**Kick-off: split saddle stool for clinics and salons**

Foot-care practitioners, dental staff and hairdressers sit astride all day, leaning forward. Our dealers ask for a backless swivel saddle stool whose seat is in two halves, with an open gap along the middle to take pressure off the perineum. We plan 3,000 a year.

**Use**
- Height adjusts without steps over at least 200 mm. At the lowest setting the hollow of the seat is no more than 640 mm above the floor.
- The seat tilts through at least 10 degrees and locks at any angle. Locked, it holds 130 N m.
- The sitter works each control by hand with 60 N or less.
- The gap is open from front to back and at least 5 mm wide at its narrowest, with nobody seated.
- The seat is at most 490 mm wide and 410 mm long, to leave elbows and knees free.
- It rolls on hard floors and stays within a 720 mm circle, whichever way the castors point, so that it passes between treatment chairs.

**Load**
- Users weigh up to 120 kg. The stool carries 1,200 N anywhere on the seat, including all of it on one half, 150 mm to the side of the middle, or at the nose or tail. It must not tip, and must not yield at 1.5 times that load.

**Surroundings**
- Hair, water and daily wiping with disinfectant.

**Fits**
- Service vans carry standard chair gas lifts (DIN 4550, cones of 50 and 28 mm, taper 1:20) and castors with 11 x 22 mm stems. Both must fit.

**Mass and cost**
- 10 kg at most, since staff lift it over thresholds.
- Works cost below 150 euros, with tooling spread over three years.

**Means**
- We have upholstery, welding, turning and milling, laser cutting, a press shop, injection moulding and assembly. Regular suppliers do castings, plating, springs, foam, tube work, plywood, forgings and standard parts.

The designer's answer:

**What a sideways sitter does to the stool**

The hard case is 1,200 N on one half, 150 mm off the middle: 180 N m of side moment through everything between seat and floor. With castor stems on a 275 mm radius, the most loaded castor takes about 1,200/5 + 2 × 1,200 × 150/(5 × 275) = 500 N. The tip of a pan's tail is 199 mm from the column. With the load there, over a leg, the two far castors lift and the side ones stand 85 mm out, so the near one takes 1,200 × (199 − 85)/(275 − 85), or 720 N. With all castors trailing away from the load, it takes 1,200 × (199 − 63)/(253 − 63) = 860 N.

The stool tips over a line between two neighbouring wheels. With both castors trailing inward by 22 mm, that line lies 275 × cos 36° − 22 = 200 mm from the column. Stems at 240 mm would bring it to 172 mm, well inside the pans' tails. With the castors at their widest heading, the 275 mm base sweeps a circle of about 660 mm, within the 720 allowed.

**A star that is light and survives its welds**

A die-cast aluminium star needs a large tool, which 3,000 a year and the cost limit don't favour. Welded aluminium tube needs no such tool, but softens at the seams. I choose flat-oval S700MC steel tube, 40 x 20 x 1.5 mm, with a section modulus of 890 mm³. At the hub, 860 N × 224 mm is 193 N m, or 217 MPa. Aluminium tube of this size would see the same stress, above the roughly 125 MPa that a common 6082 alloy keeps beside a weld. S355 would bear the 217 MPa, but not the peaks at the seams with 1.5 times the load. A 2 mm steel wall would add almost 0.5 kg over five legs, and mass is tight.

Each leg is rolled to one 460 mm radius and coped to a 57 mm hub. Five 40 mm tubes don't fit side by side round that hub, so their roots are mitred and welded to each other as well. The star is polished and chromed in one piece. Two snapped polypropylene shells cover the welds, and glass-filled nylon caps carry the castors.

**Height: stacking up from the floor**

The hub's foot is 124 mm above the floor. A lift 355 mm long when closed ends at 479 mm, and mechanism and seat add about 100. The hollow is then at about 580 mm, and a 220 mm stroke raises it to 800.

The height lever is an 8 mm C45 rod on a pin 15 mm from the valve, with a nylon paddle about 120 mm beyond the pin. A 100 N valve needs 100 × 15/120 = 12.5 N at the hand. A set screw in the rod takes up the scatter in how deep the cone seats.

**Locking the tilt at any angle by hand**

A toothed lock would have steps. A locking gas spring has none, but adds another costly bought unit. Friction is cheap if the hand can release it. Holding 130 N m at a clamp 114 mm from the pivot takes 1,140 N. One plate with two faces at a friction of 0.15 would need 3,800 N of clamping, far too much for a 60 N lever.

So I multiply the faces. Eleven 1 mm steel leaves stand on a pin in the lower bracket, with discs between them, and the clamp shaft passes through their slots. The clamp spring gives 82 N/mm × 7.5 mm = 618 N. With 22 faces that holds 618 × 0.15 × 22 × 0.114 = 233 N m. After the 1 mm of wear that the cam's play allows, about 200 remain. The slot ends stop the tilt at 4 degrees back and 8 forward.

The clamp sits in the upper housing, so its lever moves with the seat. The cam draws the slide back by about 1 mm and passes 8 degrees over centre, so the stack stays free.

A return spring balances the sitter: 46 N/mm × 13 mm × 70 mm from the pivot is 42 N m at 4 degrees from the back stop, the moment of 1,200 N acting 35 mm behind the pivot.

**Brackets that resist twisting**

Housing, lower bracket and carrier are laser-cut and folded from 3 mm sheet: S355 for the carrier, S700MC for the other two, which are stressed higher. S700MC needs wider bends, so their inner radius is 4.5 mm, against 3 mm on the carrier. Castings would need tools, and the cost limit favours blanks that need only standard press-brake tools. The price is open channels, which twist easily. An 8 mm plate, 75 mm long, therefore serves as the upper spring seat and ties the housing's walls as far as their tail.

The tilt turns on a 12 mm journal in two composite bushes. The side moment over their 46 mm spacing, plus half the weight, gives about 4.5 kN on 12 x 6.5 mm, or 58 MPa.

**Two halves on one carrier**

Each half is a pressed 2 mm steel pan, leaning outward by 25 degrees. Its outer rear corner is drawn in to 199 mm from the column, like the tail's tip. A fuller corner would reach more than 220 mm, where 1,200 N tips the stool. A flat plate would save the press tools, but the pan's surface varies by more than 55 mm in height. Foam would have to make that up, and would sink unevenly. The pressed pan lets the foam stay about 31 mm thick in the middle.

A 4 mm lug and two 3 mm ribs are welded under each pan. Lug and ribs straddle the carrier's upturned side. A cross arm of 4 mm S700MC, welded over the carrier's tail, is bolted to the rear rib 125 mm from the middle, close to the 150 mm load. Along the pan the rear rib ends at 127 mm, to clear the cover's hem. Nothing crosses the gap at seat level.

The covers are expanded vinyl, formed warm, with a 22 mm hem glued under the pan. They wipe clean, but this method rules out leather and woven fabric.

**Bought parts**

Lift, castors, pivot bushes, discs, clips, clevis pin, pivot caps, rivet, screws, washers and nuts are bought. Lift and castors are the standard units that the vans carry.

**Order of assembly**

1. Weld, polish and plate the star. Snap on the shells; fit caps and castors.
2. Weld and coat bracket, housing, carrier and seat supports.
3. Stack the clamp in the housing with its spring unloaded, then draw it up with the lock nut.
4. Join housing and bracket at the pivot, over the return spring. Press the tail down to fit the leaves' anchor pin, then fit the height lever.
5. Stand the lift in the hub, drive the mechanism onto its cone and set the valve screw from above.
6. Bolt on the carrier. Lower each upholstered half over its side and bolt it fast.

**Check against the brief**

- Height travel: met, 220 mm against 200. Lowest hollow: met, about 580 mm against 640.
- Tilt: met, 12 degrees against 10, without steps.
- Locked tilt: 233 N m calculated, about 200 when worn; to be tested, since friction varies. All 1,200 N on the nose or tail needs about 210 N m, so a worn lock may slip there, as far as the slots' ends. That is beyond the 130 N m asked for; whether such a slip is allowed must be asked, and a twelfth leaf would hold 24/22 × 200 = 218 N m.
- Hand force: met at the height lever, about 13 N. The greased tilt lever needs an estimated 55 N; to be tested, with little to spare. A longer handle must cure any excess.
- Gap: met, about 7 mm against 5. Seat: met, about 410 x 367 mm against 490 x 410.
- Floor circle: met, about 660 mm against 720. Hard floors: met by polyurethane treads. Tipping: not shown at the tail. Level, the pans stay within 199 mm of the column and their padding within about 210, while the stool's own weight moves the limit from 200 to about 216 mm. At 4 degrees back the tail, some 110 mm above the pivot, moves out by 110 × sin 4° = 8 mm; its reach must be worked out, and the legs lengthened if it tips.
- 1,200 N with a margin of 1.5: **missed by the castors**, as told below; the S700MC parts should hold it, but are untested. In the usual sitting place I estimate under 200 MPa against 355. With all the load near one outer edge, the housing's tail reaches an estimated 340 MPa and the leg seams 277. At the very rear the bracket reaches about 335. Single points bear more: the cross arm's inner corners, at an estimated 400, and the seam of a leg right under a loaded tail or rear corner, at 355 or more. In S355 these would yield, so legs, housing, bracket and cross arm are of S700MC: 1.5 × 400 = 600 MPa stays below its 700, and the seams have room up to 700/1.5 = 467. Beside a weld it may keep less, so its welds must be tested, and the first article needs a load test. Edge loads must still be worked out for the S355 carrier, lugs, ribs and pans, which have room up to 355/1.5 = 237 MPa. The lift's maker must confirm 1.5 × 1,200 × 0.199 = 358 N m. A supplier must still be found for the legs' flat-oval tube in S700MC.
- Lift and castor fits: met, cones of 50 and 28 mm, stems of 11 x 22.
- Mass: not shown, an estimated 9.9 kg with seams and coatings against 10; the first article must be weighed. Fuller corners and longer ribs would add about 0.2 kg and miss the limit. If it is too heavy, or stronger castors are needed, holes in the pans may have to make up for the mass.
- Disinfectant: vinyl, chrome and powder coat suit wiping, but the clamp's steel is only blackened and may rust if it gets wet; to be tested, and changed to stainless if it does. Hair: not shown; the castors' hoods are open below, so clearing their axles must be settled with the maker.
- Cost: not costed. Folded sheet, the welded tube star and standard bought units serve it, but the 150 euros must be worked out, tools included, before release.

Three more points stay open. The 500 N or more on one castor exceeds its 40 kg rating, 392 N, while the sitter is at the edge. That rating is for rolling; at rest, under a loaded tail, a castor must bear 1.5 × 860 = 1,290 N. Its maker must confirm both loads before release, or stool and vans need a stronger one with the same stem. The cam lever's handle sees an estimated 50 MPa at 60 N, close to the 55 or so that its nylon bears repeatedly, so its waist must be thickened. And with S355 legs the base would fold at about 7 kN, short of the 11.1 kN proof load for office-chair bases. The S700MC legs should raise this to 7 × 700/355 = 13.8 kN; until a base has proved it, it can't be sold as one.

**Not yet safe at the seat's edge**

The model that follows still has the 40 kg castors. They, the tail's reach, the sums still due, the tests of welds and load, and the missing supplier for the legs' tube hold up its release.

design.py (build123d, millimetres) builds the pieces and their assembly, and ends with product, the parts list, where each made piece names the folder of its shop programs. Its other words: bodies: what moves as one, the first standing still; joins: how the copies of a body hold; joints: a tree, each at 0 in the pose drawn; after: joints that move first; holds_by: the pair that keeps a setting, or hand, or load; stops: copies that meet at the end of a range; loops: pins that close a linkage; followers: pushed along until they touch; springs: their two ends; order: each copy with the way it comes from, and how far; show: about six seconds of the product at work; along: threaded on before the wire is fixed; seat: steadied by a rider; carries: the load of its use; yearly: how many are made in a year; spec: the ratings, loads, sizes and flows of such a product. Part 1 of 2:

FILE: design.py
import math
from functools import cache

from build123d import *


# Gas lift to DIN 4550, with the usual 1:20 cones of 50 and 28 mm
LIFT_FOOT, LIFT_TUBE, LIFT_MIN, STROKE = 124, 300, 355, 220
TUBE_D, CYLINDER_D, COLLAR_H = 50, 28, 4.5
TAPER, FOOT_CONE, HEAD_CONE, SOCKET_L = 1 / 20, 50, 40, 38
CONE_GRIP = 0.01  # once a sitter has driven the cones home
VALVE_D, VALVE_H, VALVE_PUSH, VALVE_GAP = 8, 5, 3, 0.5
ADJUSTER_D, ADJUSTER_L, ADJUSTER_OUT = 4, 12, 3  # a set screw in the lever sets the gap, for a cone that seats up to 3 higher or lower
LIFT_TOP = LIFT_FOOT + LIFT_MIN
HUB_BORE, SOCKET_BORE = TUBE_D - CONE_GRIP, CYLINDER_D - CONE_GRIP

# Star base
BASE_R, LEG_Z = 275, 152
LEG_ANGLES = [-89 + 72 * k for k in range(5)]
LEG_W, LEG_H = 40, 20
LEG_WALL = 1.5
LEG_START, LEG_ROOT, LEG_BEND_R, LEG_DROP = 22.5, 16, 460, 25
HUB_D, WELD_GAP = 57, 0.1
MITRE = 180 / len(LEG_ANGLES)
SIN_DROP, COS_DROP = math.sin(math.radians(LEG_DROP)), math.cos(math.radians(LEG_DROP))
LEG_TAIL = (BASE_R - LEG_START - LEG_ROOT - LEG_BEND_R * SIN_DROP) / COS_DROP
LEG_END_Z = LEG_Z - LEG_BEND_R * (1 - COS_DROP) - LEG_TAIL * SIN_DROP
SHELL_R, SHELL_WALL = 47.5, 2.2
SHELL_UPPER, SHELL_LOWER = [(41, 18.5), (25.5, 30.5)], [(42, -16), (29, -27.5)]
LIP_R, BARB = 44.3, 0.8
CAP_R, CAP_WALL, CAP_LEDGE, CAP_TOP, CAP_SLOPE, CAP_ROUND = 22.3, 2.5, 20, 45, 32, 8
PLUG_L, CAP_SCREW_AT, CAP_SCREW_L, CAP_PILOT, CAP_SCREW_HOLE = 30, 23, 13, 2.3, 3.2
LEG_OUTSIDE, LEG_BORE, PLUG = ([size - 2 * less for size in (LEG_W, LEG_H)] for less in (0, LEG_WALL, LEG_WALL + 0.05))  # width and height

# Twin castors, with the standard stem of 11 x 22
CASTOR_H, TRAIL, WHEEL_D, WHEEL_W, WHEEL_GAP, TREAD = 57, 22, 50, 15, 17, 5
HOOD_W, BOSS_D = 42, 37
STEM_D, STEM_L, SOCKET_DEPTH = 11, 22, 22.3
RING_AT, RING_W, RING_PROUD = 15, 3.5, 0.2  # the stem's grip ring
CASTOR_HEADINGS = [180, 257, -42, 15, 104]
AXLE_Z = WHEEL_D / 2 - CASTOR_H

# Mechanism: (y, z) are taken from the column's axis, in a frame that is raked nose down
RAKE, TILT_BACK, TILT_FORE = 5, -4, 8
SHEET_T, BOLT_HOLE, CHAMFER, FIT = 3, 9, 0.5, 0.05
BEND_R, CARRIER_BEND_R = 4.5, 3  # inside; the S700MC of housing and bracket needs the wider one
PIVOT, CLAMP = (-29, -9), (84, -26)
ANCHOR, ANCHOR_D, ANCHOR_EAR = (80, -55), 10, 10
ANCHOR_CLIP, LEVER_CLIP = (8, 16, 1), (3.2, 7, 0.6)  # groove, outside and thickness of DIN 6799 clips
THREAD_D, PITCH, THREAD_LEAD = 8, 1.25, 0.9  # M8
HOUSING_W, HOUSING_FLOOR, DECK_Z, FLANGE_X = 60, -30, 23, 58
NOSE_Y, DECK_Y, TAB_H, TAB_Z = -80, -69, 10, 1.5
HOUSING_FLOOR_END, HOUSING_END, HOUSING_SKIRT = -52, 100, -52.5
RELIEF_TOP, RELIEF_END, RELIEF_R = -12.5, -28, 8  # the round relief behind the housing's floor, which runs out under the pivot
HOUSING_IN = HOUSING_W / 2 - SHEET_T
BOLTS = [(x, y) for x in (-46.5, 46.5) for y in (-56, 58)]
PIN_D, PIN_L, PIN_BODY, PIN_HOLE = 8, HOUSING_W + 20, HOUSING_W - 1.4, 8.1
PIN_END_D, PIN_PITCH, PIN_THREAD, PIN_LEAD = 6, 1, 9.2, 0.7  # M6
PIN_WASHER, PIN_NUT = (6.4, 12, 1.6), (10, 5.2, 7)  # bore, outside, thickness; flats, hexagon, height
NUT_CAP_D, NUT_CAP_SKIRT, NUT_CAP_L = 15, 5, 14
JOURNAL_D, BUSH_T, BUSH_L, BUSH_FLANGE, END_FLOAT = 12, 1, 7, 20, 0.4
BUSH_D = JOURNAL_D + 2 * BUSH_T
BRACKET_W = 2 * (HOUSING_IN - BUSH_T) - END_FLOAT
BRACKET_IN = BRACKET_W / 2 - SHEET_T
BRACKET_TOP, BRACKET_FLOOR, BRACKET_FLOOR_END, SOCKET_D, SOCKET_HOLE = 15, -46, 20, 35, 35.5
BRIDGE_Z, BRIDGE_L = -19, 50
LEVER_D, LEVER_Z, LEVER_PIVOT, LEVER_TIP = 8, 2, 15, -7
LEVER_PIN_D, LEVER_PIN_L, LEVER_HOLE = 4, 16, 4.1
LEVER_LIFT, LEVER_ROOM, LEVER_SWEEP = 12.8, 17, 25  # swing until the valve bottoms, swing that the slot allows, set-back of the paddle
LEVER_KNEE, LEVER_BEND_R, LEVER_DROP, LEVER_BARE = 47, 20, 34, 13
SLEEVE_L, SLEEVE_D, SLEEVE_END_D, BLADE_ROLL = 33, 13, 14, 10
BLADE_WALL = 2.8
BLADE = [  # along the paddle; half width and height of its top face; the same of its brim; height of its underside
    (SLEEVE_L - 1, 3.2, 6, 5.5, 0, -4.5),
    (44, 4.5, 3.5, 6, 0, -4.5),
    (57, 6.5, 2, 8, -0.5, -5.5),
    (65, 8.5, 2, 10, -0.8, -2),
    (74, 12.5, 1.8, 17, -3.3, -4.5),
    (91, 12.5, -1, 17, -4.8, -6),
    (96, 10.5, -2.2, 14.5, -5, -6.2),
    (99, 6, -3.3, 8, -5.1, -6.3)]
YOKE_T, YOKE_R, YOKE_L, YOKE_W, YOKE_TOP = 2, 2, 14, 13, 9
LEAVES, LEAF_T, LEAF_W, LEAF_EYE, DISC_T, DISC_D = 11, 1, 20, 10.1, 0.5, 16
SHAFT_D, SHAFT_HOLE, SHANK_L, SHANK_THREAD, HEAD_D, SPIGOT_D, TOMMY_D = 10, 10.3, 75, 15.5, 16, 6, 4
SLIDE_T, SLIDE_R, SLIDE_W, SLIDE_H, SLIDE_WEB_H = 2, 2, 26, 14, 28
CLAMP_SPRING = dict(wire=3.2, outer=18, active_coils=4, free_length=33.5, fitted_length=26)  # it goes in unloaded, and the lock nut draws it up
STACK_START = CLAMP_SPRING["fitted_length"] + SLIDE_T - HOUSING_IN
STACK_END = STACK_START + LEAVES * LEAF_T + (LEAVES + 1) * DISC_T
SPACER_D, SPACER_L = 15, HOUSING_W / 2 + 1.5 - STACK_END
CAM_X, CAM_PIN_D, CAM_ROOT, CAM_DROOP = -61, 5, 8, 17
CAM_REACH, CAM_NOSE_R, CAM_SWING, CAM_OVER = 15, 3, 40, 8  # pin to nose when shut, and how far the crest swings past centre
CAM_PLAY, CAM_DRAFT, CAM_HOLE = 1, 1.5, 5.1  # the play is what the stack may wear
CAM_BASE, LEDGE_Z, TONGUE_L, HORN_H = -12, 4, 20, 12  # the cam lever's stops, from its pin
CAM_WEB = 2.5  # the cam's side walls run on into the handle, inside the slide's tongues
CAM_THROW = (CAM_REACH - CAM_NOSE_R) / math.cos(math.radians(CAM_SWING - CAM_OVER))
WEAR_X = CAM_X + CAM_REACH + CAM_PLAY
SPRING_Y, SEAT_L, PEG_D, PEG_H, PEG_LEAD = 41, 32, 20, 12, 1.5
UPPER_SEAT_T, UPPER_SEAT_TAIL = 8, HOUSING_END - SPRING_Y - SEAT_L / 2
SPRING_LOW, SPRING_HIGH = BRACKET_FLOOR + SHEET_T, DECK_Z - SHEET_T - 1 - UPPER_SEAT_T
RETURN_SPRING = dict(wire=4.5, outer=30, active_coils=5.5, free_length=67, fitted_length=SPRING_HIGH - SPRING_LOW)

# Carrier and seat
CARRIER_X, CARRIER_END, TONGUE_W, FLARE, SIDE_L, SIDE_HOLE, SIDE_HOLE_Y = 59.5, 121, 65, 25, 26, 5, -50
LUG_T, LUG_FRONT, LUG_LOW, LUG_BOLTS, LUG_BOLT_AT = 4, 0, 3, (14, 100), 14.5
LUG_Y, LUG_EDGE, LUG_BACK, LUG_STEP, RIB_TIP, RIB_PLAY = (-55, 152), 18, CARRIER_END - 5, 30, 6, 0.5  # the ribs' play takes up the powder coat
ARM_T, ARM_LOW, ARM_TOP, ARM_BOLT, ARM_EAR = 4, 2, 49, (125, 38), 11
FRONT_RIB, REAR_RIB = (55, 164), (CARRIER_END - SHEET_T / 2, 127)  # y, and x of the tip, which clears the cover's hem
COLLAR_D, COLLAR_T = 10.5, 0.9  # centring collar of the DIN 929 weld nut M8
HALF_AT, HALF_ROLL = (102.5, 0, 550.5), 25  # the right half's own frame leans outward
NET_W, NET_L = 280, 420
SADDLE_NET = [  # heights of the pan's control net; rows from nose to tail, columns from the gap outward
    [108, 8, -16, -223, -363],
    [-110, 83, 115, -198, -216],
    [-215, -69, 15, -6, 13],
    [-29, -46, -8, 59, 57],
    [25, 39, 80, 91, 110]]
PAN_EDGE = [(-86, -119), (-104, -170), (-71, -180), (-59, -143), (-13, -102), (64, -42), (114, 31),
            (70, 88), (22, 145), (-32, 183), (-104, 173), (-80, 124), (-67, 18), (-78, -72)]  # control points of its outline, which stays within 199 of the column
PATCHES = [5, 21, 33, 44, 53, 61]  # the points of the outline, counted on past its start, between which nose, flank, tail, heel and inner side lie
PAD_MID, RIM_R, CROWN = Vector(-15, 50), 12.5, 12
PAN_T, COVER_T, GLUE, HEM, HEM_SPINE = 2, 0.9, 0.15, 22, Vector(-58, -100)  # the hem is drawn toward the line from there to the middle
SUNK = Vector(0, 0, 6)  # the pan lies this deep in the foam, which pads its edge
VENT_D, VENTS = 6, [(0, -15), (10, 10), (0, 35)]  # they let the foam's air out, and take the welding jig's pilots

UP = (Align.CENTER, Align.CENTER, Align.MIN)
DOWN = (Align.CENTER, Align.CENTER, Align.MAX)
MECH = Pos(0, 0, LIFT_TOP + VALVE_H + VALVE_GAP + ADJUSTER_OUT + LEVER_D / 2 - LEVER_Z) * Rot(RAKE, 0, 0)
LEVER = MECH * Pos(0, 0, LEVER_Z)
RIGHT, LEFT = (Pos(side * HALF_AT[0], *HALF_AT[1:]) * Rot(0, side * HALF_ROLL, 0) for side in (1, -1))
LEG_END = Plane((BASE_R, 0, LEG_END_Z), x_dir=(0, -1, 0), z_dir=(-COS_DROP, 0, SIN_DROP))  # z runs up the leg
CAP_MOUTH = Plane(Pos(-BASE_R, 0, -CASTOR_H) * LEG_END.location)
SIDE = Plane(Pos(CARRIER_X, 0, DECK_Z + SHEET_T / 2) * Rot(0, FLARE, 0) * Plane.YZ.location)  # middle of the carrier's right side
LUG = SIDE.offset(-(SHEET_T + LUG_T) / 2)  # middle of the lug that stands inside it
KNEE = Rot(LEVER_SWEEP, 0, 0) * Pos(LEVER_KNEE, 0, -LEVER_BEND_R) * Rot(0, LEVER_DROP, 0) * Pos(0, 0, LEVER_BEND_R)  # x runs down the lever's outer leg


def sin(degrees):
    return math.sin(math.radians(degrees))


def cos(degrees):
    return math.cos(math.radians(degrees))


def tan(degrees):
    return math.tan(math.radians(degrees))


def turned(*profile):
    """A solid of revolution about z from (radius, z) corners."""
    with BuildPart() as part:
        with BuildSketch(Plane.XZ):
            Polygon(*profile, align=None)
        revolve(axis=Axis.Z)
    return part.part


def folded(section, thickness, radius):
    """A long strip along y, folded to the middle line `section` in (x, z)."""
    with BuildPart() as strip:
        with BuildSketch(Plane.XZ):
            with BuildLine():
                FilletPolyline(*section, radius=radius + thickness / 2)
            trace(line_width=thickness)
        extrude(amount=150, both=True)
    return strip.part


def channel(section, width, floor, floor_end):
    """A folded strip whose floor stops at y = floor_end; behind it the walls run on below the floor."""
    with BuildPart() as strip:
        add(folded(section, SHEET_T, BEND_R))
        with Locations((0, floor_end, floor + SHEET_T + BEND_R)):
            Box(width, 200, 32, align=(Align.CENTER, Align.MIN, Align.MAX))
            Box(width - 2 * SHEET_T, 200, 32, align=(Align.CENTER, Align.MIN, Align.MAX), mode=Mode.SUBTRACT)
    return strip.part


# ---------------------------------------------------------------- base
def make_hub():
    with BuildPart() as hub:
        Cylinder(HUB_D / 2, FOOT_CONE, align=UP)
        Cone((HUB_BORE - TAPER * FOOT_CONE) / 2, HUB_BORE / 2, FOOT_CONE, align=UP, mode=Mode.SUBTRACT)  # for the 50 mm foot cone of a DIN 4550 lift
        chamfer(hub.edges().filter_by(GeomType.CIRCLE).group_by(Axis.Z)[-1], CHAMFER)
    return hub.part


def make_leg():  # the root is coped to the hub and mitred to its neighbours
    with BuildPart() as leg:
        with BuildLine() as path:
            root = Line((LEG_START, 0, LEG_Z), (LEG_START + LEG_ROOT, 0, LEG_Z))
            arch = TangentArc(root @ 1, LEG_END.offset(LEG_TAIL).origin, tangent=root % 1)
            Line(arch @ 1, LEG_END.origin)
        with BuildSketch(Plane.YZ.offset(LEG_START)):
            with Locations((0, LEG_Z)):
                SlotOverall(*LEG_OUTSIDE)
                SlotOverall(*LEG_BORE, mode=Mode.SUBTRACT)
        sweep(path=path.line)
        Cylinder(HUB_D / 2 + WELD_GAP, 2 * LEG_Z, align=UP, mode=Mode.SUBTRACT)
        for side in (1, -1):
            split(bisect_by=Plane((0, 0, 0), z_dir=(sin(MITRE), side * cos(MITRE), 0)).offset(WELD_GAP / 2))
        with Locations(LEG_END.offset(CAP_SCREW_AT).location * Rot(90, 0, 0)):
            Cylinder(CAP_SCREW_HOLE / 2, LEG_H, align=UP, mode=Mode.SUBTRACT)
    return leg.part


def shell_wall(points, seam):
    """The section of a hub shell: the outer arc, the inner arc, and the corners `seam` from inside to outside."""
    (mid_r, mid_z), (end_r, end_z) = points
    way = math.copysign(SHELL_WALL, end_z)
    with BuildSketch() as wall:
        with BuildLine():
            ThreePointArc((SHELL_R, 0), *points)
            Line(points[1], (end_r, end_z - 1.1 * way))
            ThreePointArc((end_r, end_z - 1.1 * way), (mid_r - 0.8 * SHELL_WALL, mid_z - 0.6 * way), seam[0])
            Polyline(*seam, (SHELL_R, 0))
        make_face()
    return wall.sketch


def leg_notches(way):
    """Five openings for the legs, which flare toward the seam."""
    half, high = LEG_W / 2 + 0.6, LEG_H / 2 + 0.4
    with BuildPart() as notches:
        with BuildSketch(Plane.YZ.offset(HUB_D / 2 + 4)) as notch:
            Polygon(*[(way * side * (half - up * tan(3)), way * up) for side, up in ((1, high), (-1, high), (-1, -6), (1, -6))], align=None)
            fillet(notch.vertices().filter_by_position(Axis.Y, way * high, way * high), LEG_H / 2)
        one = extrude(amount=20, dir=(1, 0, 0), mode=Mode.PRIVATE)
        with PolarLocations(0, len(LEG_ANGLES)):
            add(one)
    return notches.part


def make_upper_shell():
    with BuildPart() as shell:
        with BuildSketch(Plane.XZ):  # a bead inside the rim takes the barbs; its ramp lets it strip off the core
            add(shell_wall(SHELL_UPPER, [(LIP_R + BARB + 0.1, 4), (LIP_R + BARB + 0.1, 2.1), (LIP_R + 0.15, 1.3), (LIP_R + 0.15, 0.5), (LIP_R + 0.6, 0)]))
        revolve(axis=Axis.Z)
        add(leg_notches(1), mode=Mode.SUBTRACT)
    return shell.part


def make_lower_shell():
    with BuildPart() as shell:
        with BuildSketch(Plane.XZ):  # a barbed lip stands between each two legs
            add(shell_wall(SHELL_LOWER, [(LIP_R - 1.5, -6), (LIP_R - 1.3, 4.2), (LIP_R - 0.3, 4.2), (LIP_R + BARB, 2.6), (LIP_R + BARB, 2.05), (LIP_R, 1.2), (LIP_R, 0)]))
        revolve(axis=Axis.Z)
        add(leg_notches(-1), mode=Mode.SUBTRACT)
    return shell.part


def cap_body(wall):
    """The leg cap's outside, or with `wall` the room inside it: a slanted dome, cut away where the leg comes in."""
    radius = CAP_R - wall
    with BuildPart() as body:
        Cone(radius, radius - 1, 70, align=UP)
        split(bisect_by=Plane((0, 0, CAP_TOP), z_dir=(sin(CAP_SLOPE), 0, cos(CAP_SLOPE))).offset(-wall), keep=Keep.BOTTOM)
        fillet(body.faces().sort_by(Axis.Z)[-1].edges(), CAP_ROUND - wall)
        with BuildPart(mode=Mode.SUBTRACT):
            with Locations(Pos(0, 0, CAP_LEDGE - wall) * Rot(0, -2, 0)):
                Box(80, 80, 80, align=UP)
            split(bisect_by=CAP_MOUTH.offset(-wall))
    return body.part


def stem_outline(length, play=0, draft=0):
    """(radius, z) up the standard castor stem of 11 x 22, or its socket: the shank, the grip ring with two ramps, and the chamfered tip."""
    ring = RING_PROUD + play
    steps = [(0, 0), (0, RING_AT - play), (ring, RING_AT + 0.8), (ring, RING_AT + RING_W - 0.8), (0, RING_AT + RING_W + play), (0, length - 1), (-1, length)]
    return [*[(STEM_D / 2 + out + (RING_AT + RING_W - z) * tan(draft), z) for out, z in steps], (0, length)]


def cap_moulding():
    core_w, core_h = (size - 2 * CAP_WALL for size in PLUG)
    with BuildPart() as room:  # cored from below, round the stem's boss and four ribs
        add(cap_body(CAP_WALL))
        Cone(STEM_D / 2 + 2.5, STEM_D / 2 + 3.4, 60, align=UP, mode=Mode.SUBTRACT)
        for plane in (Plane.XZ, Plane.YZ):
            with BuildSketch(plane):
                Polygon((-0.8, 0), (0.8, 0), (1.5, 60), (-1.5, 60), align=None)
            extrude(amount=CAP_R, both=True, mode=Mode.SUBTRACT)
    with BuildPart() as cap:
        add(cap_body(0))
        add(room.part, mode=Mode.SUBTRACT)
        Cone(STEM_D / 2 + 2.5, STEM_D / 2 + 2.1, SOCKET_DEPTH + 0.8, align=UP)
        add(turned((0, 0), *stem_outline(SOCKET_DEPTH, FIT / 2, draft=0.5)), mode=Mode.SUBTRACT)  # the stem's socket; the groove for its ring strips off the core pin
        with BuildPart(mode=Mode.SUBTRACT):  # the pin runs on up to the roof
            Cone(STEM_D / 2 - 0.6, STEM_D / 2 - 1.8, 60, align=UP)
            add(cap_body(CAP_WALL), mode=Mode.INTERSECT)
        with BuildSketch(CAP_MOUTH):  # plug in the leg
            SlotOverall(*PLUG)
        extrude(amount=PLUG_L + 10)
        split(bisect_by=Plane((-PLUG_L, 0, 45), z_dir=(1, 0, -0.02)))
        with BuildPart(mode=Mode.SUBTRACT):  # cored from above, beside a rib with the screw's boss
            with BuildSketch(Plane.XY.offset(70)) as pockets:
                with Locations((-13, 0)):
                    Rectangle(30, core_w)
                    Rectangle(30, 1.8, mode=Mode.SUBTRACT)
                with Locations((-20.8, 0)):
                    SlotOverall(10.5, 4.9, mode=Mode.SUBTRACT)
                fillet(pockets.vertices(), 0.9)
            extrude(amount=-50, taper=0.8)
            with BuildSketch(CAP_MOUTH.offset(0.5)):
                SlotOverall(core_w, core_h)
                Rectangle(core_w, 50, align=(Align.CENTER, Align.MIN))
            extrude(amount=2 * PLUG_L, mode=Mode.INTERSECT)
    return cap.part


def make_leg_cap():
    with BuildPart() as cap:
        add(cap_moulding())
        with Locations(CAP_MOUTH.offset(CAP_SCREW_AT).location * Rot(90, 0, 0)):
            Cylinder(CAP_PILOT / 2, LEG_H, mode=Mode.SUBTRACT)
    return cap.part


# ---------------------------------------------------------------- mechanism
HAT_X, HAT_LOW, HAT_HIGH = (HOUSING_W - SHEET_T) / 2, HOUSING_FLOOR + SHEET_T / 2, DECK_Z - SHEET_T / 2
HOUSING_SECTION = [(-FLANGE_X, HAT_HIGH), (-HAT_X, HAT_HIGH), (-HAT_X, HAT_LOW), (HAT_X, HAT_LOW), (HAT_X, HAT_HIGH), (FLANGE_X, HAT_HIGH)]
BRACKET_SECTION = [(x * (BRACKET_W - SHEET_T) / 2, z) for x, z in ((-1, BRACKET_TOP), (-1, BRACKET_FLOOR + SHEET_T / 2), (1, BRACKET_FLOOR + SHEET_T / 2), (1, BRACKET_TOP))]
CARRIER_SECTION = [(x * (CARRIER_X + up * sin(FLARE)), DECK_Z + SHEET_T / 2 + up * cos(FLARE)) for x, up in ((-1, SIDE_L), (-1, 0), (1, 0), (1, SIDE_L))]
SLIDE_REACH = STACK_START - CAM_X

SLIDE_SECTION = [(x * (SLIDE_W - SLIDE_T) / 2, z) for x, z in ((-1, SLIDE_REACH + 25), (-1, SLIDE_T / 2), (1, SLIDE_T / 2), (1, SLIDE_REACH + 25))]
YOKE_SECTION = [(x * (YOKE_W - YOKE_T) / 2, z) for x, z in ((-1, YOKE_TOP + 6.5), (-1, YOKE_T / 2), (1, YOKE_T / 2), (1, YOKE_TOP + 6.5))]
FLOOR_TAB_W = HOUSING_W - 2 * (SHEET_T + BEND_R) - 6


def on_column(z):
    """The y at which the column's axis passes through a sheet of the mechanism that lies on z."""
    return (z + SHEET_T / 2) * tan(RAKE)


def make_socket():
    with BuildPart() as socket:
        Cylinder(SOCKET_D / 2, SOCKET_L, align=UP)
        Cone(SOCKET_BORE / 2, (SOCKET_BORE - TAPER * SOCKET_L) / 2, SOCKET_L, align=UP, mode=Mode.SUBTRACT)  # for the 28 mm head cone of a DIN 4550 lift
        chamfer(socket.edges().filter_by(GeomType.CIRCLE).group_by(Axis.Z)[0], CHAMFER)
    return socket.part

def make_bracket():  # its ears pass under the clamp to the leaves' anchor
    y, z = ANCHOR
    bend_top, relief = BRACKET_FLOOR + SHEET_T + BEND_R, SPRING_Y - SEAT_L / 2 - 1
    slot_top = (BRACKET_W / 2 - LEVER_PIVOT) * tan(LEVER_ROOM) + LEVER_D / 2 / cos(LEVER_ROOM)
    with BuildPart() as bracket:
        add(channel(BRACKET_SECTION, BRACKET_W, BRACKET_FLOOR, BRACKET_FLOOR_END))
        with BuildSketch(Plane.YZ) as side:
            Polygon((-28, BRACKET_FLOOR), (BRACKET_FLOOR_END, BRACKET_FLOOR), (BRACKET_FLOOR_END, bend_top + 2), (relief, bend_top + 2), (relief, z + 3),
                    (y - 28, z - ANCHOR_EAR), (y + ANCHOR_EAR, z - ANCHOR_EAR), (y + ANCHOR_EAR, z + ANCHOR_EAR), (y - 14, z + ANCHOR_EAR), (y - 20, -22),
                    (12, BRACKET_TOP), (-12, BRACKET_TOP), (PIVOT[0] - 13, 3), (PIVOT[0] - 13, -18), (-28, bend_top + 4), align=None)
            fillet(side.vertices().filter_by_position(Axis.Y, bend_top + 1, bend_top + 3), 1.9)
            fillet(side.vertices().filter_by_position(Axis.Y, -25, 20) + side.vertices().filter_by_position(Axis.X, y - 30, y + 20).filter_by_position(Axis.Y, -70, -40), 6)
            with Locations(PIVOT):
                Circle(BUSH_D / 2, mode=Mode.SUBTRACT)
            with Locations(ANCHOR):
                Circle((ANCHOR_D + FIT) / 2, mode=Mode.SUBTRACT)
        extrude(amount=BRACKET_W, both=True, mode=Mode.INTERSECT)
        with BuildSketch(Plane.YZ):  # right wall: the slot on whose floor the height lever rests
            with Locations((0, LEVER_Z + (slot_top - LEVER_D / 2) / 2)):
                SlotOverall(slot_top + LEVER_D / 2, LEVER_D + 1.2, rotation=90)
        extrude(amount=BRACKET_W, mode=Mode.SUBTRACT)
        with Locations((0, on_column(BRACKET_FLOOR), BRACKET_FLOOR)):
            Cylinder(SOCKET_HOLE / 2, SHEET_T, align=UP, mode=Mode.SUBTRACT)
    return bracket.part


def cross_plate(half_width, length, hole, thickness=SHEET_T, tail=0):
    """A plate that is welded between two walls; `tail` lengthens it to the rear."""
    with BuildPart() as plate:
        with BuildSketch():
            with Locations((0, tail / 2)):
                RectangleRounded(2 * (half_width - WELD_GAP), length + tail, 1)
            Circle(hole / 2, mode=Mode.SUBTRACT)
        extrude(amount=thickness)
    return plate.part


def make_bridge():  # ties the socket's top to the bracket's walls
    return cross_plate(BRACKET_IN, BRIDGE_L, SOCKET_HOLE)


def make_lower_spring_seat():
    return cross_plate(BRACKET_IN, SEAT_L, PEG_D + 2 * WELD_GAP)


def make_upper_spring_seat():  # it runs to the housing's tail and keeps the open channel from twisting under a load on one half
    return cross_plate(HOUSING_IN, SEAT_L, PEG_D + 2 * WELD_GAP, UPPER_SEAT_T, UPPER_SEAT_TAIL)


def make_yoke():  # fork for the height lever's pivot
    with BuildPart() as yoke:
        add(folded(YOKE_SECTION, YOKE_T, YOKE_R))
        with Locations((0, BRACKET_IN - LEVER_PIVOT - YOKE_L / 2, 0)):
            Box(50, YOKE_L, 50, mode=Mode.INTERSECT)
        with Locations(Plane.YZ.shift_origin((0, 0, YOKE_TOP))):
            Cylinder(LEVER_HOLE / 2, 2 * YOKE_W, mode=Mode.SUBTRACT)
    return yoke.part


def make_housing():  # it carries the clamp, so that the tilt lever moves with the seat
    y, z = CLAMP
    front, waist = NOSE_Y + SHEET_T, HOUSING_FLOOR + 1.5 * SHEET_T + BEND_R
    with BuildPart() as housing:
        add(channel(HOUSING_SECTION, HOUSING_W, HOUSING_FLOOR, HOUSING_FLOOR_END))
        with BuildSketch(Plane.YZ) as side:  # a skirt overlaps the bracket's ears, so that no finger gets between
            Polygon((front, HOUSING_FLOOR), (HOUSING_FLOOR_END, HOUSING_FLOOR), (HOUSING_FLOOR_END, RELIEF_TOP), (RELIEF_END, waist), (22, waist), (y - 24, HOUSING_SKIRT),
                    (HOUSING_END, HOUSING_SKIRT), (HOUSING_END, DECK_Z), (front, DECK_Z), align=None)
            fillet(side.vertices().filter_by_position(Axis.Y, waist, waist) + side.vertices().group_by(Axis.Y)[0], 2.9)
            fillet(side.vertices().filter_by_position(Axis.Y, RELIEF_TOP, RELIEF_TOP), RELIEF_R)
            with Locations((front, TAB_Z)):  # tabs that locate the nose plate
                Rectangle(2 * SHEET_T, TAB_H)
            with Locations(PIVOT):
                Circle(PIN_HOLE / 2, mode=Mode.SUBTRACT)
            with Locations(CLAMP):
                Circle(SHAFT_D / 2, mode=Mode.SUBTRACT)
            with Locations(ANCHOR):  # the way in for the anchor pin
                Circle(ANCHOR_D / 2 + 0.5, mode=Mode.SUBTRACT)
        extrude(amount=FLANGE_X, both=True, mode=Mode.INTERSECT)
        with Locations((0, front, HOUSING_FLOOR)):
            Box(FLOOR_TAB_W, 2 * SHEET_T, SHEET_T, align=UP)
        with BuildSketch(Plane.YZ):  # left wall: seats for the slide's legs
            with Locations((y - SLIDE_W / 2 - 0.6, z + SLIDE_H / 2 + 0.1)):
                Rectangle(SHEET_T, 40, align=(Align.MIN, Align.MAX))
            with Locations((y + SLIDE_W / 2 + 0.6 - SHEET_T, z + SLIDE_H / 2 + 0.1)):
                Rectangle(20, 40, align=(Align.MIN, Align.MAX))
        extrude(amount=-HOUSING_W, mode=Mode.SUBTRACT)
        with BuildSketch(Plane.YZ):  # right wall: the spacer's bore, and a window for the height lever
            with Locations(CLAMP):
                Circle(SPACER_D / 2)
            with Locations((0, LEVER_Z)):
                SlotOverall(20, LEVER_D + 5, rotation=90)
        extrude(amount=HOUSING_W, mode=Mode.SUBTRACT)
        with BuildSketch(Plane.XY.offset(DECK_Z)):
            with Locations(*BOLTS):
                Circle(BOLT_HOLE / 2)
            with Locations((0, DECK_Y - 20)), GridLocations(HOUSING_W + 2 * BEND_R + 44, 0, 2, 1):
                RectangleRounded(40, 40, 3)
        extrude(amount=-SHEET_T, mode=Mode.SUBTRACT)
    return housing.part


def make_nose_plate():
    with BuildPart() as plate:
        with BuildSketch() as face:
            with Locations((0, HOUSING_FLOOR)):
                Rectangle(HOUSING_W, DECK_Z - SHEET_T - HOUSING_FLOOR, align=(Align.CENTER, Align.MIN))
                fillet(face.vertices(), 1)
                Rectangle(FLOOR_TAB_W + 0.4, 2 * SHEET_T + 0.4, mode=Mode.SUBTRACT)
            with Locations((0, TAB_Z)), GridLocations(HOUSING_W, 0, 2, 1):
                Rectangle(2 * SHEET_T + 0.4, TAB_H + 0.4, mode=Mode.SUBTRACT)
        extrude(amount=SHEET_T)
    return plate.part


def make_cross_pin():  # M6 at both ends: its nuts clamp the housing's walls on the journal
    with BuildPart() as pin:
        Cylinder(PIN_END_D / 2, PIN_L)
        chamfer(pin.edges().filter_by(GeomType.CIRCLE), PIN_LEAD)
        Cylinder(PIN_D / 2, PIN_BODY)
    return pin.part


def make_journal():  # the tilt pivot, which runs in the bracket's bushes
    with BuildPart() as journal:
        Cylinder((JOURNAL_D - FIT) / 2, 2 * HOUSING_IN)
        chamfer(journal.edges().filter_by(GeomType.CIRCLE), CHAMFER / 2)
        Hole(PIN_HOLE / 2)
    return journal.part


GROOVE_W = ANCHOR_CLIP[2] + FIT
GROOVE_AT = BRACKET_IN - 0.2 - GROOVE_W / 2


def make_anchor_pin():  # grooved for two DIN 6799 clips inside the bracket's ears
    with BuildPart() as pin:
        Cylinder(ANCHOR_D / 2, BRACKET_W)
        chamfer(pin.edges().filter_by(GeomType.CIRCLE), CHAMFER)
        with Locations((0, 0, GROOVE_AT), (0, 0, -GROOVE_AT)):
            Cylinder(ANCHOR_D / 2, GROOVE_W, mode=Mode.SUBTRACT)
            Cylinder(ANCHOR_CLIP[0] / 2, GROOVE_W)
    return pin.part


def leaf_line(tilt):
    """From the anchor pin to the clamp shaft, with the seat tilted."""
    return Vector(PIVOT) + (Vector(CLAMP) - Vector(PIVOT)).rotate(Axis.Z, tilt) - Vector(ANCHOR)


def make_leaf():  # the slot's ends are the tilt stops
    near, far = leaf_line(TILT_BACK).length, leaf_line(TILT_FORE).length
    with BuildPart() as leaf:
        with BuildSketch():
            SlotCenterPoint((0, far / 2), (0, 0), LEAF_W)
            Circle(LEAF_EYE / 2, mode=Mode.SUBTRACT)
            with Locations((0, (near + far) / 2)):
                SlotOverall(far - near + SHAFT_D, SHAFT_HOLE, rotation=90, mode=Mode.SUBTRACT)
        extrude(amount=LEAF_T)
    return leaf.part


HEAD_L, SPIGOT_L, PLAIN_L = -HOUSING_W / 2 - WEAR_X - SHEET_T, SHEET_T - 0.5, SHANK_L - SHANK_THREAD - 2


def make_clamp_shaft():  # z = 0 under the head; the M8 end and its chamfer pilot it through the stack
    with BuildPart() as shaft:
        Cylinder(HEAD_D / 2, HEAD_L, align=DOWN)
        chamfer(shaft.edges().filter_by(GeomType.CIRCLE), CHAMFER)
        Cylinder(SPIGOT_D / 2, HEAD_L + SPIGOT_L, align=DOWN)
        Cylinder((SHAFT_D - FIT) / 2, PLAIN_L, align=UP)
        chamfer(shaft.edges().sort_by(Axis.Z)[-1], (SHAFT_D - FIT - THREAD_D) / 2)
        Cylinder(THREAD_D / 2, SHANK_L, align=UP)
        chamfer(shaft.edges().sort_by(Axis.Z)[-1], THREAD_LEAD)
        with Locations(Pos(0, 0, -HEAD_L / 2) * Rot(90, 0, 0)):  # a tommy bar holds it from below while the lock nut is set
            Cylinder(TOMMY_D / 2, 2 * HEAD_D, mode=Mode.SUBTRACT)
    return shaft.part


def make_spacer():  # the lock nut sets the stack, and so the cam's play, through it
    with BuildPart() as spacer:
        Cylinder((SPACER_D - FIT) / 2, SPACER_L, align=UP)
        chamfer(spacer.edges().filter_by(GeomType.CIRCLE).sort_by(Axis.Z)[0], CHAMFER)
        Hole(SHAFT_D / 2)
    return spacer.part


def make_slide():
    """The web presses the leaves; the legs carry the cam lever, which stops on their tongues when shut and on their horns when open."""
    tongue = [Vector(LEDGE_Z, x).rotate(Axis.Z, CAM_DROOP) for x in (TONGUE_L, CAM_ROOT - 0.5)]
    horn = [Vector(z, CAM_ROOT).rotate(Axis.Z, CAM_DROOP + CAM_DRAFT - CAM_SWING) for z in (LEDGE_Z, HORN_H)]
    half = SLIDE_H / 2
    with BuildPart() as slide:
        add(folded(SLIDE_SECTION, SLIDE_T, SLIDE_R))
        with BuildSketch(Plane.YZ):
            with BuildSketch(mode=Mode.PRIVATE) as leg:
                Polygon((half, -SLIDE_REACH), (half, -4), (horn[1].X, -4), *horn[::-1], *tongue[::-1], (-half, tongue[0].Y - 1), (-half, -SLIDE_REACH), align=None)
                fillet(leg.vertices().filter_by_position(Axis.Y, -5, -3) + leg.vertices().group_by(Axis.Y)[-2], 1.5)
                Circle(CAM_HOLE / 2, mode=Mode.SUBTRACT)
            with Locations((0, SLIDE_REACH)):
                add(leg.sketch)
            Polygon((-SLIDE_WEB_H / 2, 0), (SLIDE_WEB_H / 2, 0), (SLIDE_WEB_H / 2, 10), (half, 16), (-half, 16), (-SLIDE_WEB_H / 2, 10), align=None)
        extrude(amount=SLIDE_W, both=True, mode=Mode.INTERSECT)
        Hole(SHAFT_HOLE / 2)
    return slide.part


def make_wear_plate():  # the cam bears on it, and its arms hold the slide's legs up
    with BuildPart() as plate:
        with BuildSketch() as face:
            Rectangle(SLIDE_W - 2 * SLIDE_T - 0.6, SLIDE_H + 4)
            with Locations((0, -SLIDE_H / 2 - 0.2)):
                Rectangle(SLIDE_W + 1, 4.5, align=(Align.CENTER, Align.MAX))
            fillet(face.vertices().group_by(Axis.Y)[0] + face.vertices().group_by(Axis.Y)[-1], 1.5)
            Circle(SPIGOT_D / 2 + 0.1, mode=Mode.SUBTRACT)
        extrude(amount=SHEET_T)
    return plate.part


def cam_lever_profile():
    """Side view of the cam lever, x along the handle from its pin: the lower and the upper line, from the cam's rounded crest to the tip."""
    free = CAM_DROOP - CAM_SWING
    crest = Vector(-CAM_THROW, 0).rotate(Axis.Z, free + CAM_OVER)
    under, peak, over = (crest + Vector(-CAM_NOSE_R, 0).rotate(Axis.Z, angle) for angle in (40, 0, free))
    with BuildLine() as lower:
        RadiusArc(peak, under, -CAM_NOSE_R)
        Polyline(under, (-7, -8), (0, -8), (CAM_ROOT, -6), (62, 3))
        ThreePointArc((62, 3), (86, 0), (108, -11))
    with BuildLine() as upper:
        RadiusArc(peak, over, CAM_NOSE_R)
        Polyline(over, over + Vector(0, 4).rotate(Axis.Z, free), (CAM_ROOT + 0.5, 7.5), (CAM_ROOT + 0.8, 16), (66, 7.3))
        ThreePointArc((66, 7.3), (89, 3.2), (108, -6.5))
        Line((108, -6.5), (108, -11))
    return lower.line, upper.line


def cam_body():
    """Shut, the greased crest clears the wear plate, so the spring clamps; open, the flat past the crest holds the slide drawn back."""
    nose, root, cheek = SLIDE_W / 2 - SLIDE_T - 0.4, CAM_ROOT / cos(CAM_DRAFT) + CAM_BASE * tan(CAM_DRAFT), SLIDE_W / 2 + 3.2
    with BuildPart() as lever:
        with BuildSketch(Plane.XY.offset(CAM_BASE)) as plan:
            half = [(-20, nose), (root, nose), (root, cheek), (25, cheek), (58, 9.5), (76, 18), (107.5, 18)]
            Polygon(*[(x, -y) for x, y in half], *half[::-1], align=None)
            fillet(plan.vertices().filter_by_position(Axis.X, 20, 120), 12)
        extrude(amount=35, taper=CAM_DRAFT)
        with BuildSketch(Plane.XZ):
            make_face([edge for line in cam_lever_profile() for edge in line.edges()])
        extrude(amount=20, both=True, mode=Mode.INTERSECT)
    return lever.part


def cam_moulding():  # cored from below
    inner, outer = SLIDE_W / 2 - SLIDE_T - 0.75, SLIDE_W / 2 + 0.9
    room_start, room_end, core_start = CAM_ROOT - 2, TONGUE_L + 3.5, CAM_ROOT + 3
    with BuildPart() as lever:
        add(cam_body())
        with BuildPart(mode=Mode.SUBTRACT):
            with BuildSketch(Plane.XY.offset(CAM_BASE)) as pocket:
                half = [(core_start, inner - CAM_WEB), (room_end, inner - CAM_WEB), (room_end + 4, 11), (30, 11), (65, 5.5)]
                Polygon(*[(x, -y) for x, y in half], *half[::-1], align=None)
                fillet(pocket.vertices().group_by(Axis.X)[0], 2)
                with Locations(((core_start + room_end) / 2, 0)), GridLocations(0, inner + outer, 1, 2):  # over each tongue, a cross rib is left as its ledge
                    Rectangle(room_end - core_start, outer - inner)
                    Rectangle(CAM_WEB, outer - inner, mode=Mode.SUBTRACT)
            extrude(amount=35, taper=CAM_DRAFT)
            split(bisect_by=Plane((core_start, 0, 12.5), z_dir=(0.15, 0, 1)), keep=Keep.BOTTOM)
        with BuildSketch(Plane.XY.offset(CAM_BASE)):  # room for the slide's tongues, up to the ledges
            with Locations(((room_start + room_end) / 2, 0)), GridLocations(0, inner + outer, 1, 2):
                Rectangle(room_end - room_start, outer - inner)
            with Locations((-1.7, 0)), GridLocations(0, 8.2, 1, 2):
                RectangleRounded(20.5, 5, 1.5)
        extrude(amount=LEDGE_Z - CAM_BASE, taper=CAM_DRAFT, mode=Mode.SUBTRACT)
    return lever.part


def make_cam_lever():
    with BuildPart() as lever:
        add(cam_moulding())
        with Locations(Plane.XZ):
            Cylinder(CAM_HOLE / 2, 40, mode=Mode.SUBTRACT)
    return lever.part


LEVER_LEG, KEY_D, KEY_AT = LEVER_BARE + SLEEVE_L - 3, 2.5, 8


@cache
def make_height_lever():
    with BuildPart() as lever:
        with BuildLine() as path:
            Line((LEVER_TIP, 0, 0), (LEVER_KNEE, 0, 0))
            TangentArc((LEVER_KNEE, 0, 0), KNEE.position, tangent=(1, 0, 0))
            Line(KNEE.position, (KNEE * Pos(LEVER_LEG, 0, 0)).position)
        with BuildSketch(Plane.YZ.offset(LEVER_TIP)):
            Circle(LEVER_D / 2)
        sweep(path=path.line)
        with Locations(Pos(LEVER_PIVOT, 0, 0) * Rot(90, 0, 0)):
            Cylinder(LEVER_HOLE / 2, 2 * LEVER_D, mode=Mode.SUBTRACT)
        Cylinder(ADJUSTER_D / 2, 2 * LEVER_D, mode=Mode.SUBTRACT)  # tapped M4
        with Locations(KNEE * Pos(LEVER_LEG - KEY_AT, 0, 0) * Rot(90, 0, 0)):  # keys the paddle
            Cylinder(KEY_D / 2, 2 * LEVER_D, mode=Mode.SUBTRACT)
    return lever.part


PADDLE_AT = KNEE * Pos(LEVER_BARE, 0, 0) * Rot(-BLADE_ROLL, 0, 0)


def blade(rows, ruled):
    with BuildPart() as body:
        for along, crown, top, brim, edge, bottom in rows:
            with BuildSketch(Plane.YZ.offset(along)):
                half = [(brim - (edge - bottom) * tan(6), bottom), (brim, edge), (crown, top)]
                Polygon(*half, *[(-y, z) for y, z in half[::-1]], align=None)
        loft(ruled=ruled)
    return body.part


def paddle_body():
    """A sleeve, a flat neck that kinks up at its end, and a flat blade with bevelled sides and a round tip."""
    with BuildPart() as paddle:
        add([blade(BLADE[:-2], ruled=True), blade(BLADE[-3:], ruled=False)])
        with Locations(Plane.YZ):
            Cone(SLEEVE_D / 2, SLEEVE_END_D / 2, SLEEVE_L, align=UP)
        with BuildPart(mode=Mode.SUBTRACT):  # cored from below
            for along, crown, top, brim, _, bottom in BLADE[:-2]:
                with BuildSketch(Plane.YZ.offset(along)):
                    Polygon((BLADE_WALL - brim, bottom - 1), (brim - BLADE_WALL, bottom - 1), (crown - 2, top - BLADE_WALL), (2 - crown, top - BLADE_WALL), align=None)
            loft(ruled=True)
            split(bisect_by=Plane((SLEEVE_L + 1, 0, 0), z_dir=(1, 0, -0.1)))
    return paddle.part


def make_paddle():
    with BuildPart() as paddle:
        add(paddle_body())
        add(PADDLE_AT.inverse() * make_height_lever(), mode=Mode.SUBTRACT)
    return paddle.part


def make_spring_peg():  # stands in its seat's hole and is welded from behind, clear of the spring
    with BuildPart() as peg:
        Cylinder(PEG_D / 2, PEG_H, align=UP)
        chamfer(peg.edges().sort_by(Axis.Z)[-1], PEG_LEAD)
    return peg.part


def coil_spring(sizes):
    with BuildPart() as spring:
        Cylinder(sizes["outer"] / 2, sizes["fitted_length"], align=UP)
        Hole(sizes["outer"] / 2 - sizes["wire"])
    return spring.part


def make_clamp_spring():
    return coil_spring(CLAMP_SPRING)


def make_return_spring():
    return coil_spring(RETURN_SPRING)


# ---------------------------------------------------------------- seat
def make_carrier():
    with BuildPart() as carrier:
        add(folded(CARRIER_SECTION, SHEET_T, CARRIER_BEND_R))
        with BuildSketch() as plan:
            with Locations((0, DECK_Y)):
                Rectangle(200, CARRIER_END - DECK_Y, align=(Align.CENTER, Align.MIN))
                RectangleRounded(TONGUE_W, 2 * (DECK_Y - NOSE_Y), 2)
            with Locations(*BOLTS):
                Circle(BOLT_HOLE / 2, mode=Mode.SUBTRACT)
        extrude(amount=60, mode=Mode.INTERSECT)
        with BuildPart(mode=Mode.PRIVATE) as holes:
            with BuildSketch(SIDE):
                with Locations(*[(y, LUG_BOLT_AT) for y in LUG_BOLTS]):
                    Circle(BOLT_HOLE / 2)
                with Locations((SIDE_HOLE_Y, LUG_BOLT_AT)):
                    Circle(SIDE_HOLE / 2)
            extrude(amount=SHEET_T, both=True)
            mirror(about=Plane.YZ)
        add(holes.part, mode=Mode.SUBTRACT)
    return carrier.part

def make_cross_arm():  # welded across the carrier's tail: it ties the two halves and props them outboard
    x, z = ARM_BOLT
    deck, knee = DECK_Z + SHEET_T, CARRIER_X - SHEET_T / 2
    with BuildPart() as arm:
        with BuildSketch() as face:
            half = [(CARRIER_X, ARM_LOW), (x + ARM_EAR, z - ARM_EAR), (x + ARM_EAR, ARM_TOP), (knee + (ARM_TOP - deck) * tan(FLARE) - 1, ARM_TOP), (knee - 1, deck)]
            Polygon(*half, *[(-u, v) for u, v in half[::-1]], align=None)
            fillet(face.vertices(), 5)
            with Locations((x, z), (-x, z)):
                Circle(BOLT_HOLE / 2, mode=Mode.SUBTRACT)
        extrude(amount=ARM_T)
    return arm.part

def saddle(p, up=0):
    """The point `up` above the pan's top face, over the place p of its plan."""
    def height(u, v):
        weight = lambda i, t: math.comb(4, i) * t ** i * (1 - t) ** (4 - i)
        return sum(z * weight(i, u / NET_W + 0.5) * weight(j, v / NET_L + 0.5) for j, row in enumerate(SADDLE_NET) for i, z in enumerate(row))
    z = height(p.X, p.Y)
    return Vector(p.X, p.Y, z) + Vector(z - height(p.X + 0.01, p.Y), z - height(p.X, p.Y + 0.01), 0.01).normalized() * up


def saddle_sheet(up):
    grid = [[saddle(Vector(u, v), up) for v in range(-200, 201, 20)] for u in range(-120, 126, 15)]
    return Face.make_surface_from_array_of_points(grid, tol=0.005, max_deg=5)


@cache
def pan_outline():
    c = [Vector(p) for p in PAN_EDGE]
    return [(c[k - 3] * (1 - t) ** 3 + c[k - 2] * (3 * t ** 3 - 6 * t * t + 4) + c[k - 1] * (1 + 3 * t + 3 * t * t - 3 * t ** 3) + c[k] * t ** 3) / 6
            for k in range(len(c)) for t in (0, 0.25, 0.5, 0.75)]


def contour(size, up, out=0):
    """Points round the seat half: the pan's outline shrunk to `size`, lifted off the pan and moved outward along it."""
    plan = [PAD_MID + (p - PAD_MID) * size for p in pan_outline()]
    on = [saddle(p) for p in plan]
    return [saddle(p, up) + (on[(k + 1) % len(on)] - on[k - 1]).cross(saddle(p, 1) - on[k]).normalized() * out for k, p in enumerate(plan)]


def loop(points):
    """A closed, smooth curve through a contour's points, with one spline for each patch."""
    p = points * 2
    ways = [(8 * (p[k + 1] - p[k - 1]) - p[k + 2] + p[k - 2]) / 12 for k in PATCHES]
    return Wire([Edge.make_spline(p[a:b + 1], ways[k:k + 2], parameters=list(range(b - a + 1)), scale=False) for k, (a, b) in enumerate(zip(PATCHES, PATCHES[1:]))])


def pad_contour(size, angle, skin=0):
    """A contour of the padding, `angle` round its rim from the top."""
    return [p - SUNK for p in contour(size, RIM_R + (RIM_R + skin) * cos(angle) + CROWN * (1 - size ** 3), (RIM_R + skin) * sin(angle))]


def pad_top(skin, rim):
    """The crowned top of the padding, lofted from its middle outward, and its edge through the contours `rim`."""
    crown = [pad_contour(size, 30 * size, skin) for size in (0.1, 0.2, 0.4, 0.6, 0.8, 1)]
    return [*Shell.make_loft([Vertex(saddle(PAD_MID, 2 * RIM_R + CROWN + skin) - SUNK), *map(loop, crown)]).faces(), *band(crown[-1], *rim)]


def band(*contours):
    return Shell.make_loft(map(loop, contours)).faces()


def strip(one, other):
    return [Face.make_surface_from_curves(a, b) for a, b in zip(loop(one).edges(), loop(other).edges())]


def skin_over(side):
    """The cover's cloth between an inner and an outer side; side(skin) gives the faces of each, and its last contour."""
    (inner, inner_edge), (outer, outer_edge) = side(0), side(COVER_T)
    return Solid(Shell([*inner, *outer, *strip(inner_edge, outer_edge)]))


@cache
def make_right_pan():
    with BuildPart() as pan:
        extrude(Face(loop(pan_outline())), amount=150, both=True)
        split(bisect_by=saddle_sheet(0), keep=Keep.BOTTOM)
        split(bisect_by=saddle_sheet(-PAN_T), keep=Keep.TOP)
        with Locations(*VENTS):
            Cylinder(VENT_D / 2, 300, mode=Mode.SUBTRACT)
    return pan.part


def pad_underside():
    """The recess for the pan: its roof and its wall."""
    roof = Shell.make_loft([Vertex(saddle(PAD_MID)), *[loop(contour(k / 8, 0)) for k in range(1, 9)]])
    return [*roof.faces(), *strip(contour(1, 0), pad_contour(1, 180))]


@cache
def make_right_cushion():
    with BuildPart() as cushion:
        rim = [pad_contour(1, angle) for angle in range(45, 181, 15)]
        add(Solid(Shell([*pad_top(0, rim), *pad_underside()])))
    return cushion.part


def hem_contour(share, skin):
    """A contour of the hem on the pan's underside, `share` of its width in from the edge."""
    spine = PAD_MID - HEM_SPINE
    inward = lambda p: (HEM_SPINE + spine * min(max((p - HEM_SPINE).dot(spine) / spine.length ** 2, 0), 1) - p).normalized()
    return [saddle(p + inward(p) * HEM * share, -PAN_T - GLUE - skin) for p in pan_outline()]


def cover_side(skin):
    rim, hem = [pad_contour(1, angle, skin) for angle in range(45, 181, 15)], [hem_contour(share, skin) for share in (0.3, 0.65, 1)]
    return [*pad_top(skin, rim), *strip(rim[-1], hem[0]), *band(*hem)], hem[-1]


@cache
def make_right_cover():  # stretched round the foam's rim, and its hem is glued under the pan; the gathers at the nose are left smooth
    with BuildPart() as cover:
        add(skin_over(cover_side))
    return cover.part


def make_left_pan():
    return make_right_pan().mirror(Plane.YZ)


def make_left_cushion():
    return make_right_cushion().mirror(Plane.YZ)


def make_left_cover():
    return make_right_cover().mirror(Plane.YZ)


def under_pan(plane, thickness, start, end, lower):
    """The outline of a plate about `plane` that stands on edge under the right pan from x = start to end; `lower` are its corners between its two tips."""
    def reach(x, face):
        up = 0
        for _ in range(20):
            p = (RIGHT.inverse() * MECH * plane.location * Pos(x, up, face)).position
            up += (saddle(p).Z - PAN_T / (saddle(p, 1) - saddle(p)).Z - p.Z) * 0.8
        return up - WELD_GAP / 2
    top = [Vector(x, min(reach(x, thickness / 2), reach(x, -thickness / 2))) for x in (start + (end - start) * k / 6 for k in range(7))]
    with BuildSketch() as outline:
        with BuildLine():
            for k in (0, 2, 4):
                ThreePointArc(*top[k:k + 3])
            Polyline(top[0], top[0] - (0, RIB_TIP), *lower, top[-1] - (0, RIB_TIP), top[-1])
        make_face()
    return outline.sketch


def make_pan_lug():  # the seat half's bracket, which is bolted inside the carrier's side
    foot = [(LUG_FRONT, LUG_EDGE), (LUG_FRONT, LUG_LOW), (LUG_BACK, LUG_LOW), (LUG_BACK, LUG_STEP), (CARRIER_END + 2 * ARM_T, LUG_STEP)]
    with BuildPart() as lug:
        with BuildSketch() as face:  # it runs on under the pan as a spine, and steps over the cross arm
            add(under_pan(LUG, LUG_T, *LUG_Y, foot))
            fillet(face.vertices().filter_by_position(Axis.X, LUG_FRONT, CARRIER_END + 2 * ARM_T).filter_by_position(Axis.Y, LUG_LOW, LUG_STEP), 2)
            with Locations(*[(y, LUG_BOLT_AT) for y in LUG_BOLTS]):  # for the weld nuts' collars
                Circle(COLLAR_D / 2, mode=Mode.SUBTRACT)
        extrude(amount=LUG_T / 2, both=True)
    return lug.part


def pan_rib(y, tip, *knee):
    """A gusset that runs outward under the pan from the lug's outer face; rib and lug straddle the carrier's side, and rest on its edge."""
    root = LUG.offset(LUG_T / 2).from_local_coords((0, LUG_LOW))
    with BuildSketch() as rib:
        add(under_pan(Plane.XZ.offset(-y), SHEET_T, root.X, tip, [(root.X, root.Z), *knee]))
        split(bisect_by=Plane((root.X, root.Z, 0), z_dir=(cos(FLARE), -sin(FLARE), 0)))
        with Locations(Pos(root.X, root.Z) * Rot(0, 0, -FLARE)):
            Rectangle(2 * (SHEET_T + RIB_PLAY), 2 * (SIDE_L - LUG_LOW), mode=Mode.SUBTRACT)
    return rib.sketch


def make_front_rib():
    with BuildPart() as rib:
        extrude(pan_rib(*FRONT_RIB), amount=SHEET_T / 2, both=True)
    return rib.part


def make_rear_rib():  # bolted to the cross arm
    with BuildPart() as rib:
        extrude(pan_rib(*REAR_RIB, (ARM_BOLT[0] + ARM_EAR, ARM_BOLT[1] - ARM_EAR), (ARM_BOLT[0] + ARM_EAR, ARM_TOP)), amount=SHEET_T / 2, both=True)
        with Locations(ARM_BOLT):
            Hole(COLLAR_D / 2)
    return rib.part


# ---------------------------------------------------------------- bought units and standard parts
def make_lift_tube():
    r, foot = TUBE_D / 2, (TUBE_D - TAPER * FOOT_CONE) / 2  # floor, thrust bearing, rod and piston are drawn in one with it
    return turned((0, 0), (foot, 0), (r, FOOT_CONE), (r, LIFT_TUBE), (r - 1.5, LIFT_TUBE), (r - 1.5, FOOT_CONE), (foot - 1.5, 3), (13, 3), (13, 12), (5, 12),
                  (5, STROKE + 24), (11.4, STROKE + 24), (11.4, STROKE + 34), (0, STROKE + 34))


def make_lift_guide():
    r, bore = TUBE_D / 2, CYLINDER_D / 2 + 0.05
    return turned((bore, -90), (r - 1.5, -90), (r - 1.5, 0), (r - 0.3, 0), (r - 0.3, COLLAR_H - 0.7), (r - 1, COLLAR_H), (r - 4, COLLAR_H), (r - 4.5, COLLAR_H - 1),
                  (bore, COLLAR_H - 1))


def make_lift_cylinder():
    r, pin = CYLINDER_D / 2, VALVE_D / 2 + 0.05
    with BuildPart() as cylinder:
        add(turned((5.05, 12), (r, 12), (r, LIFT_MIN - HEAD_CONE), (r - TAPER * HEAD_CONE / 2, LIFT_MIN), (pin, LIFT_MIN), (pin, LIFT_MIN - 11 - VALVE_PUSH),
                   (0, LIFT_MIN - 11 - VALVE_PUSH), (0, LIFT_MIN - 45), (11.5, LIFT_MIN - 45), (11.5, 24), (5.05, 24)))
    return cylinder.part


def make_lift_valve_pin():
    return turned((0, -11), (VALVE_D / 2, -11), (VALVE_D / 2, VALVE_H - 0.8), (VALVE_D / 2 - 0.8, VALVE_H), (0, VALVE_H))


def make_castor_stem():  # the sprung grip ring is drawn in one with the stem
    return turned((0, -24), (4, -24), (4, -1.5), (8, -1.5), (8, 0), *stem_outline(STEM_L))
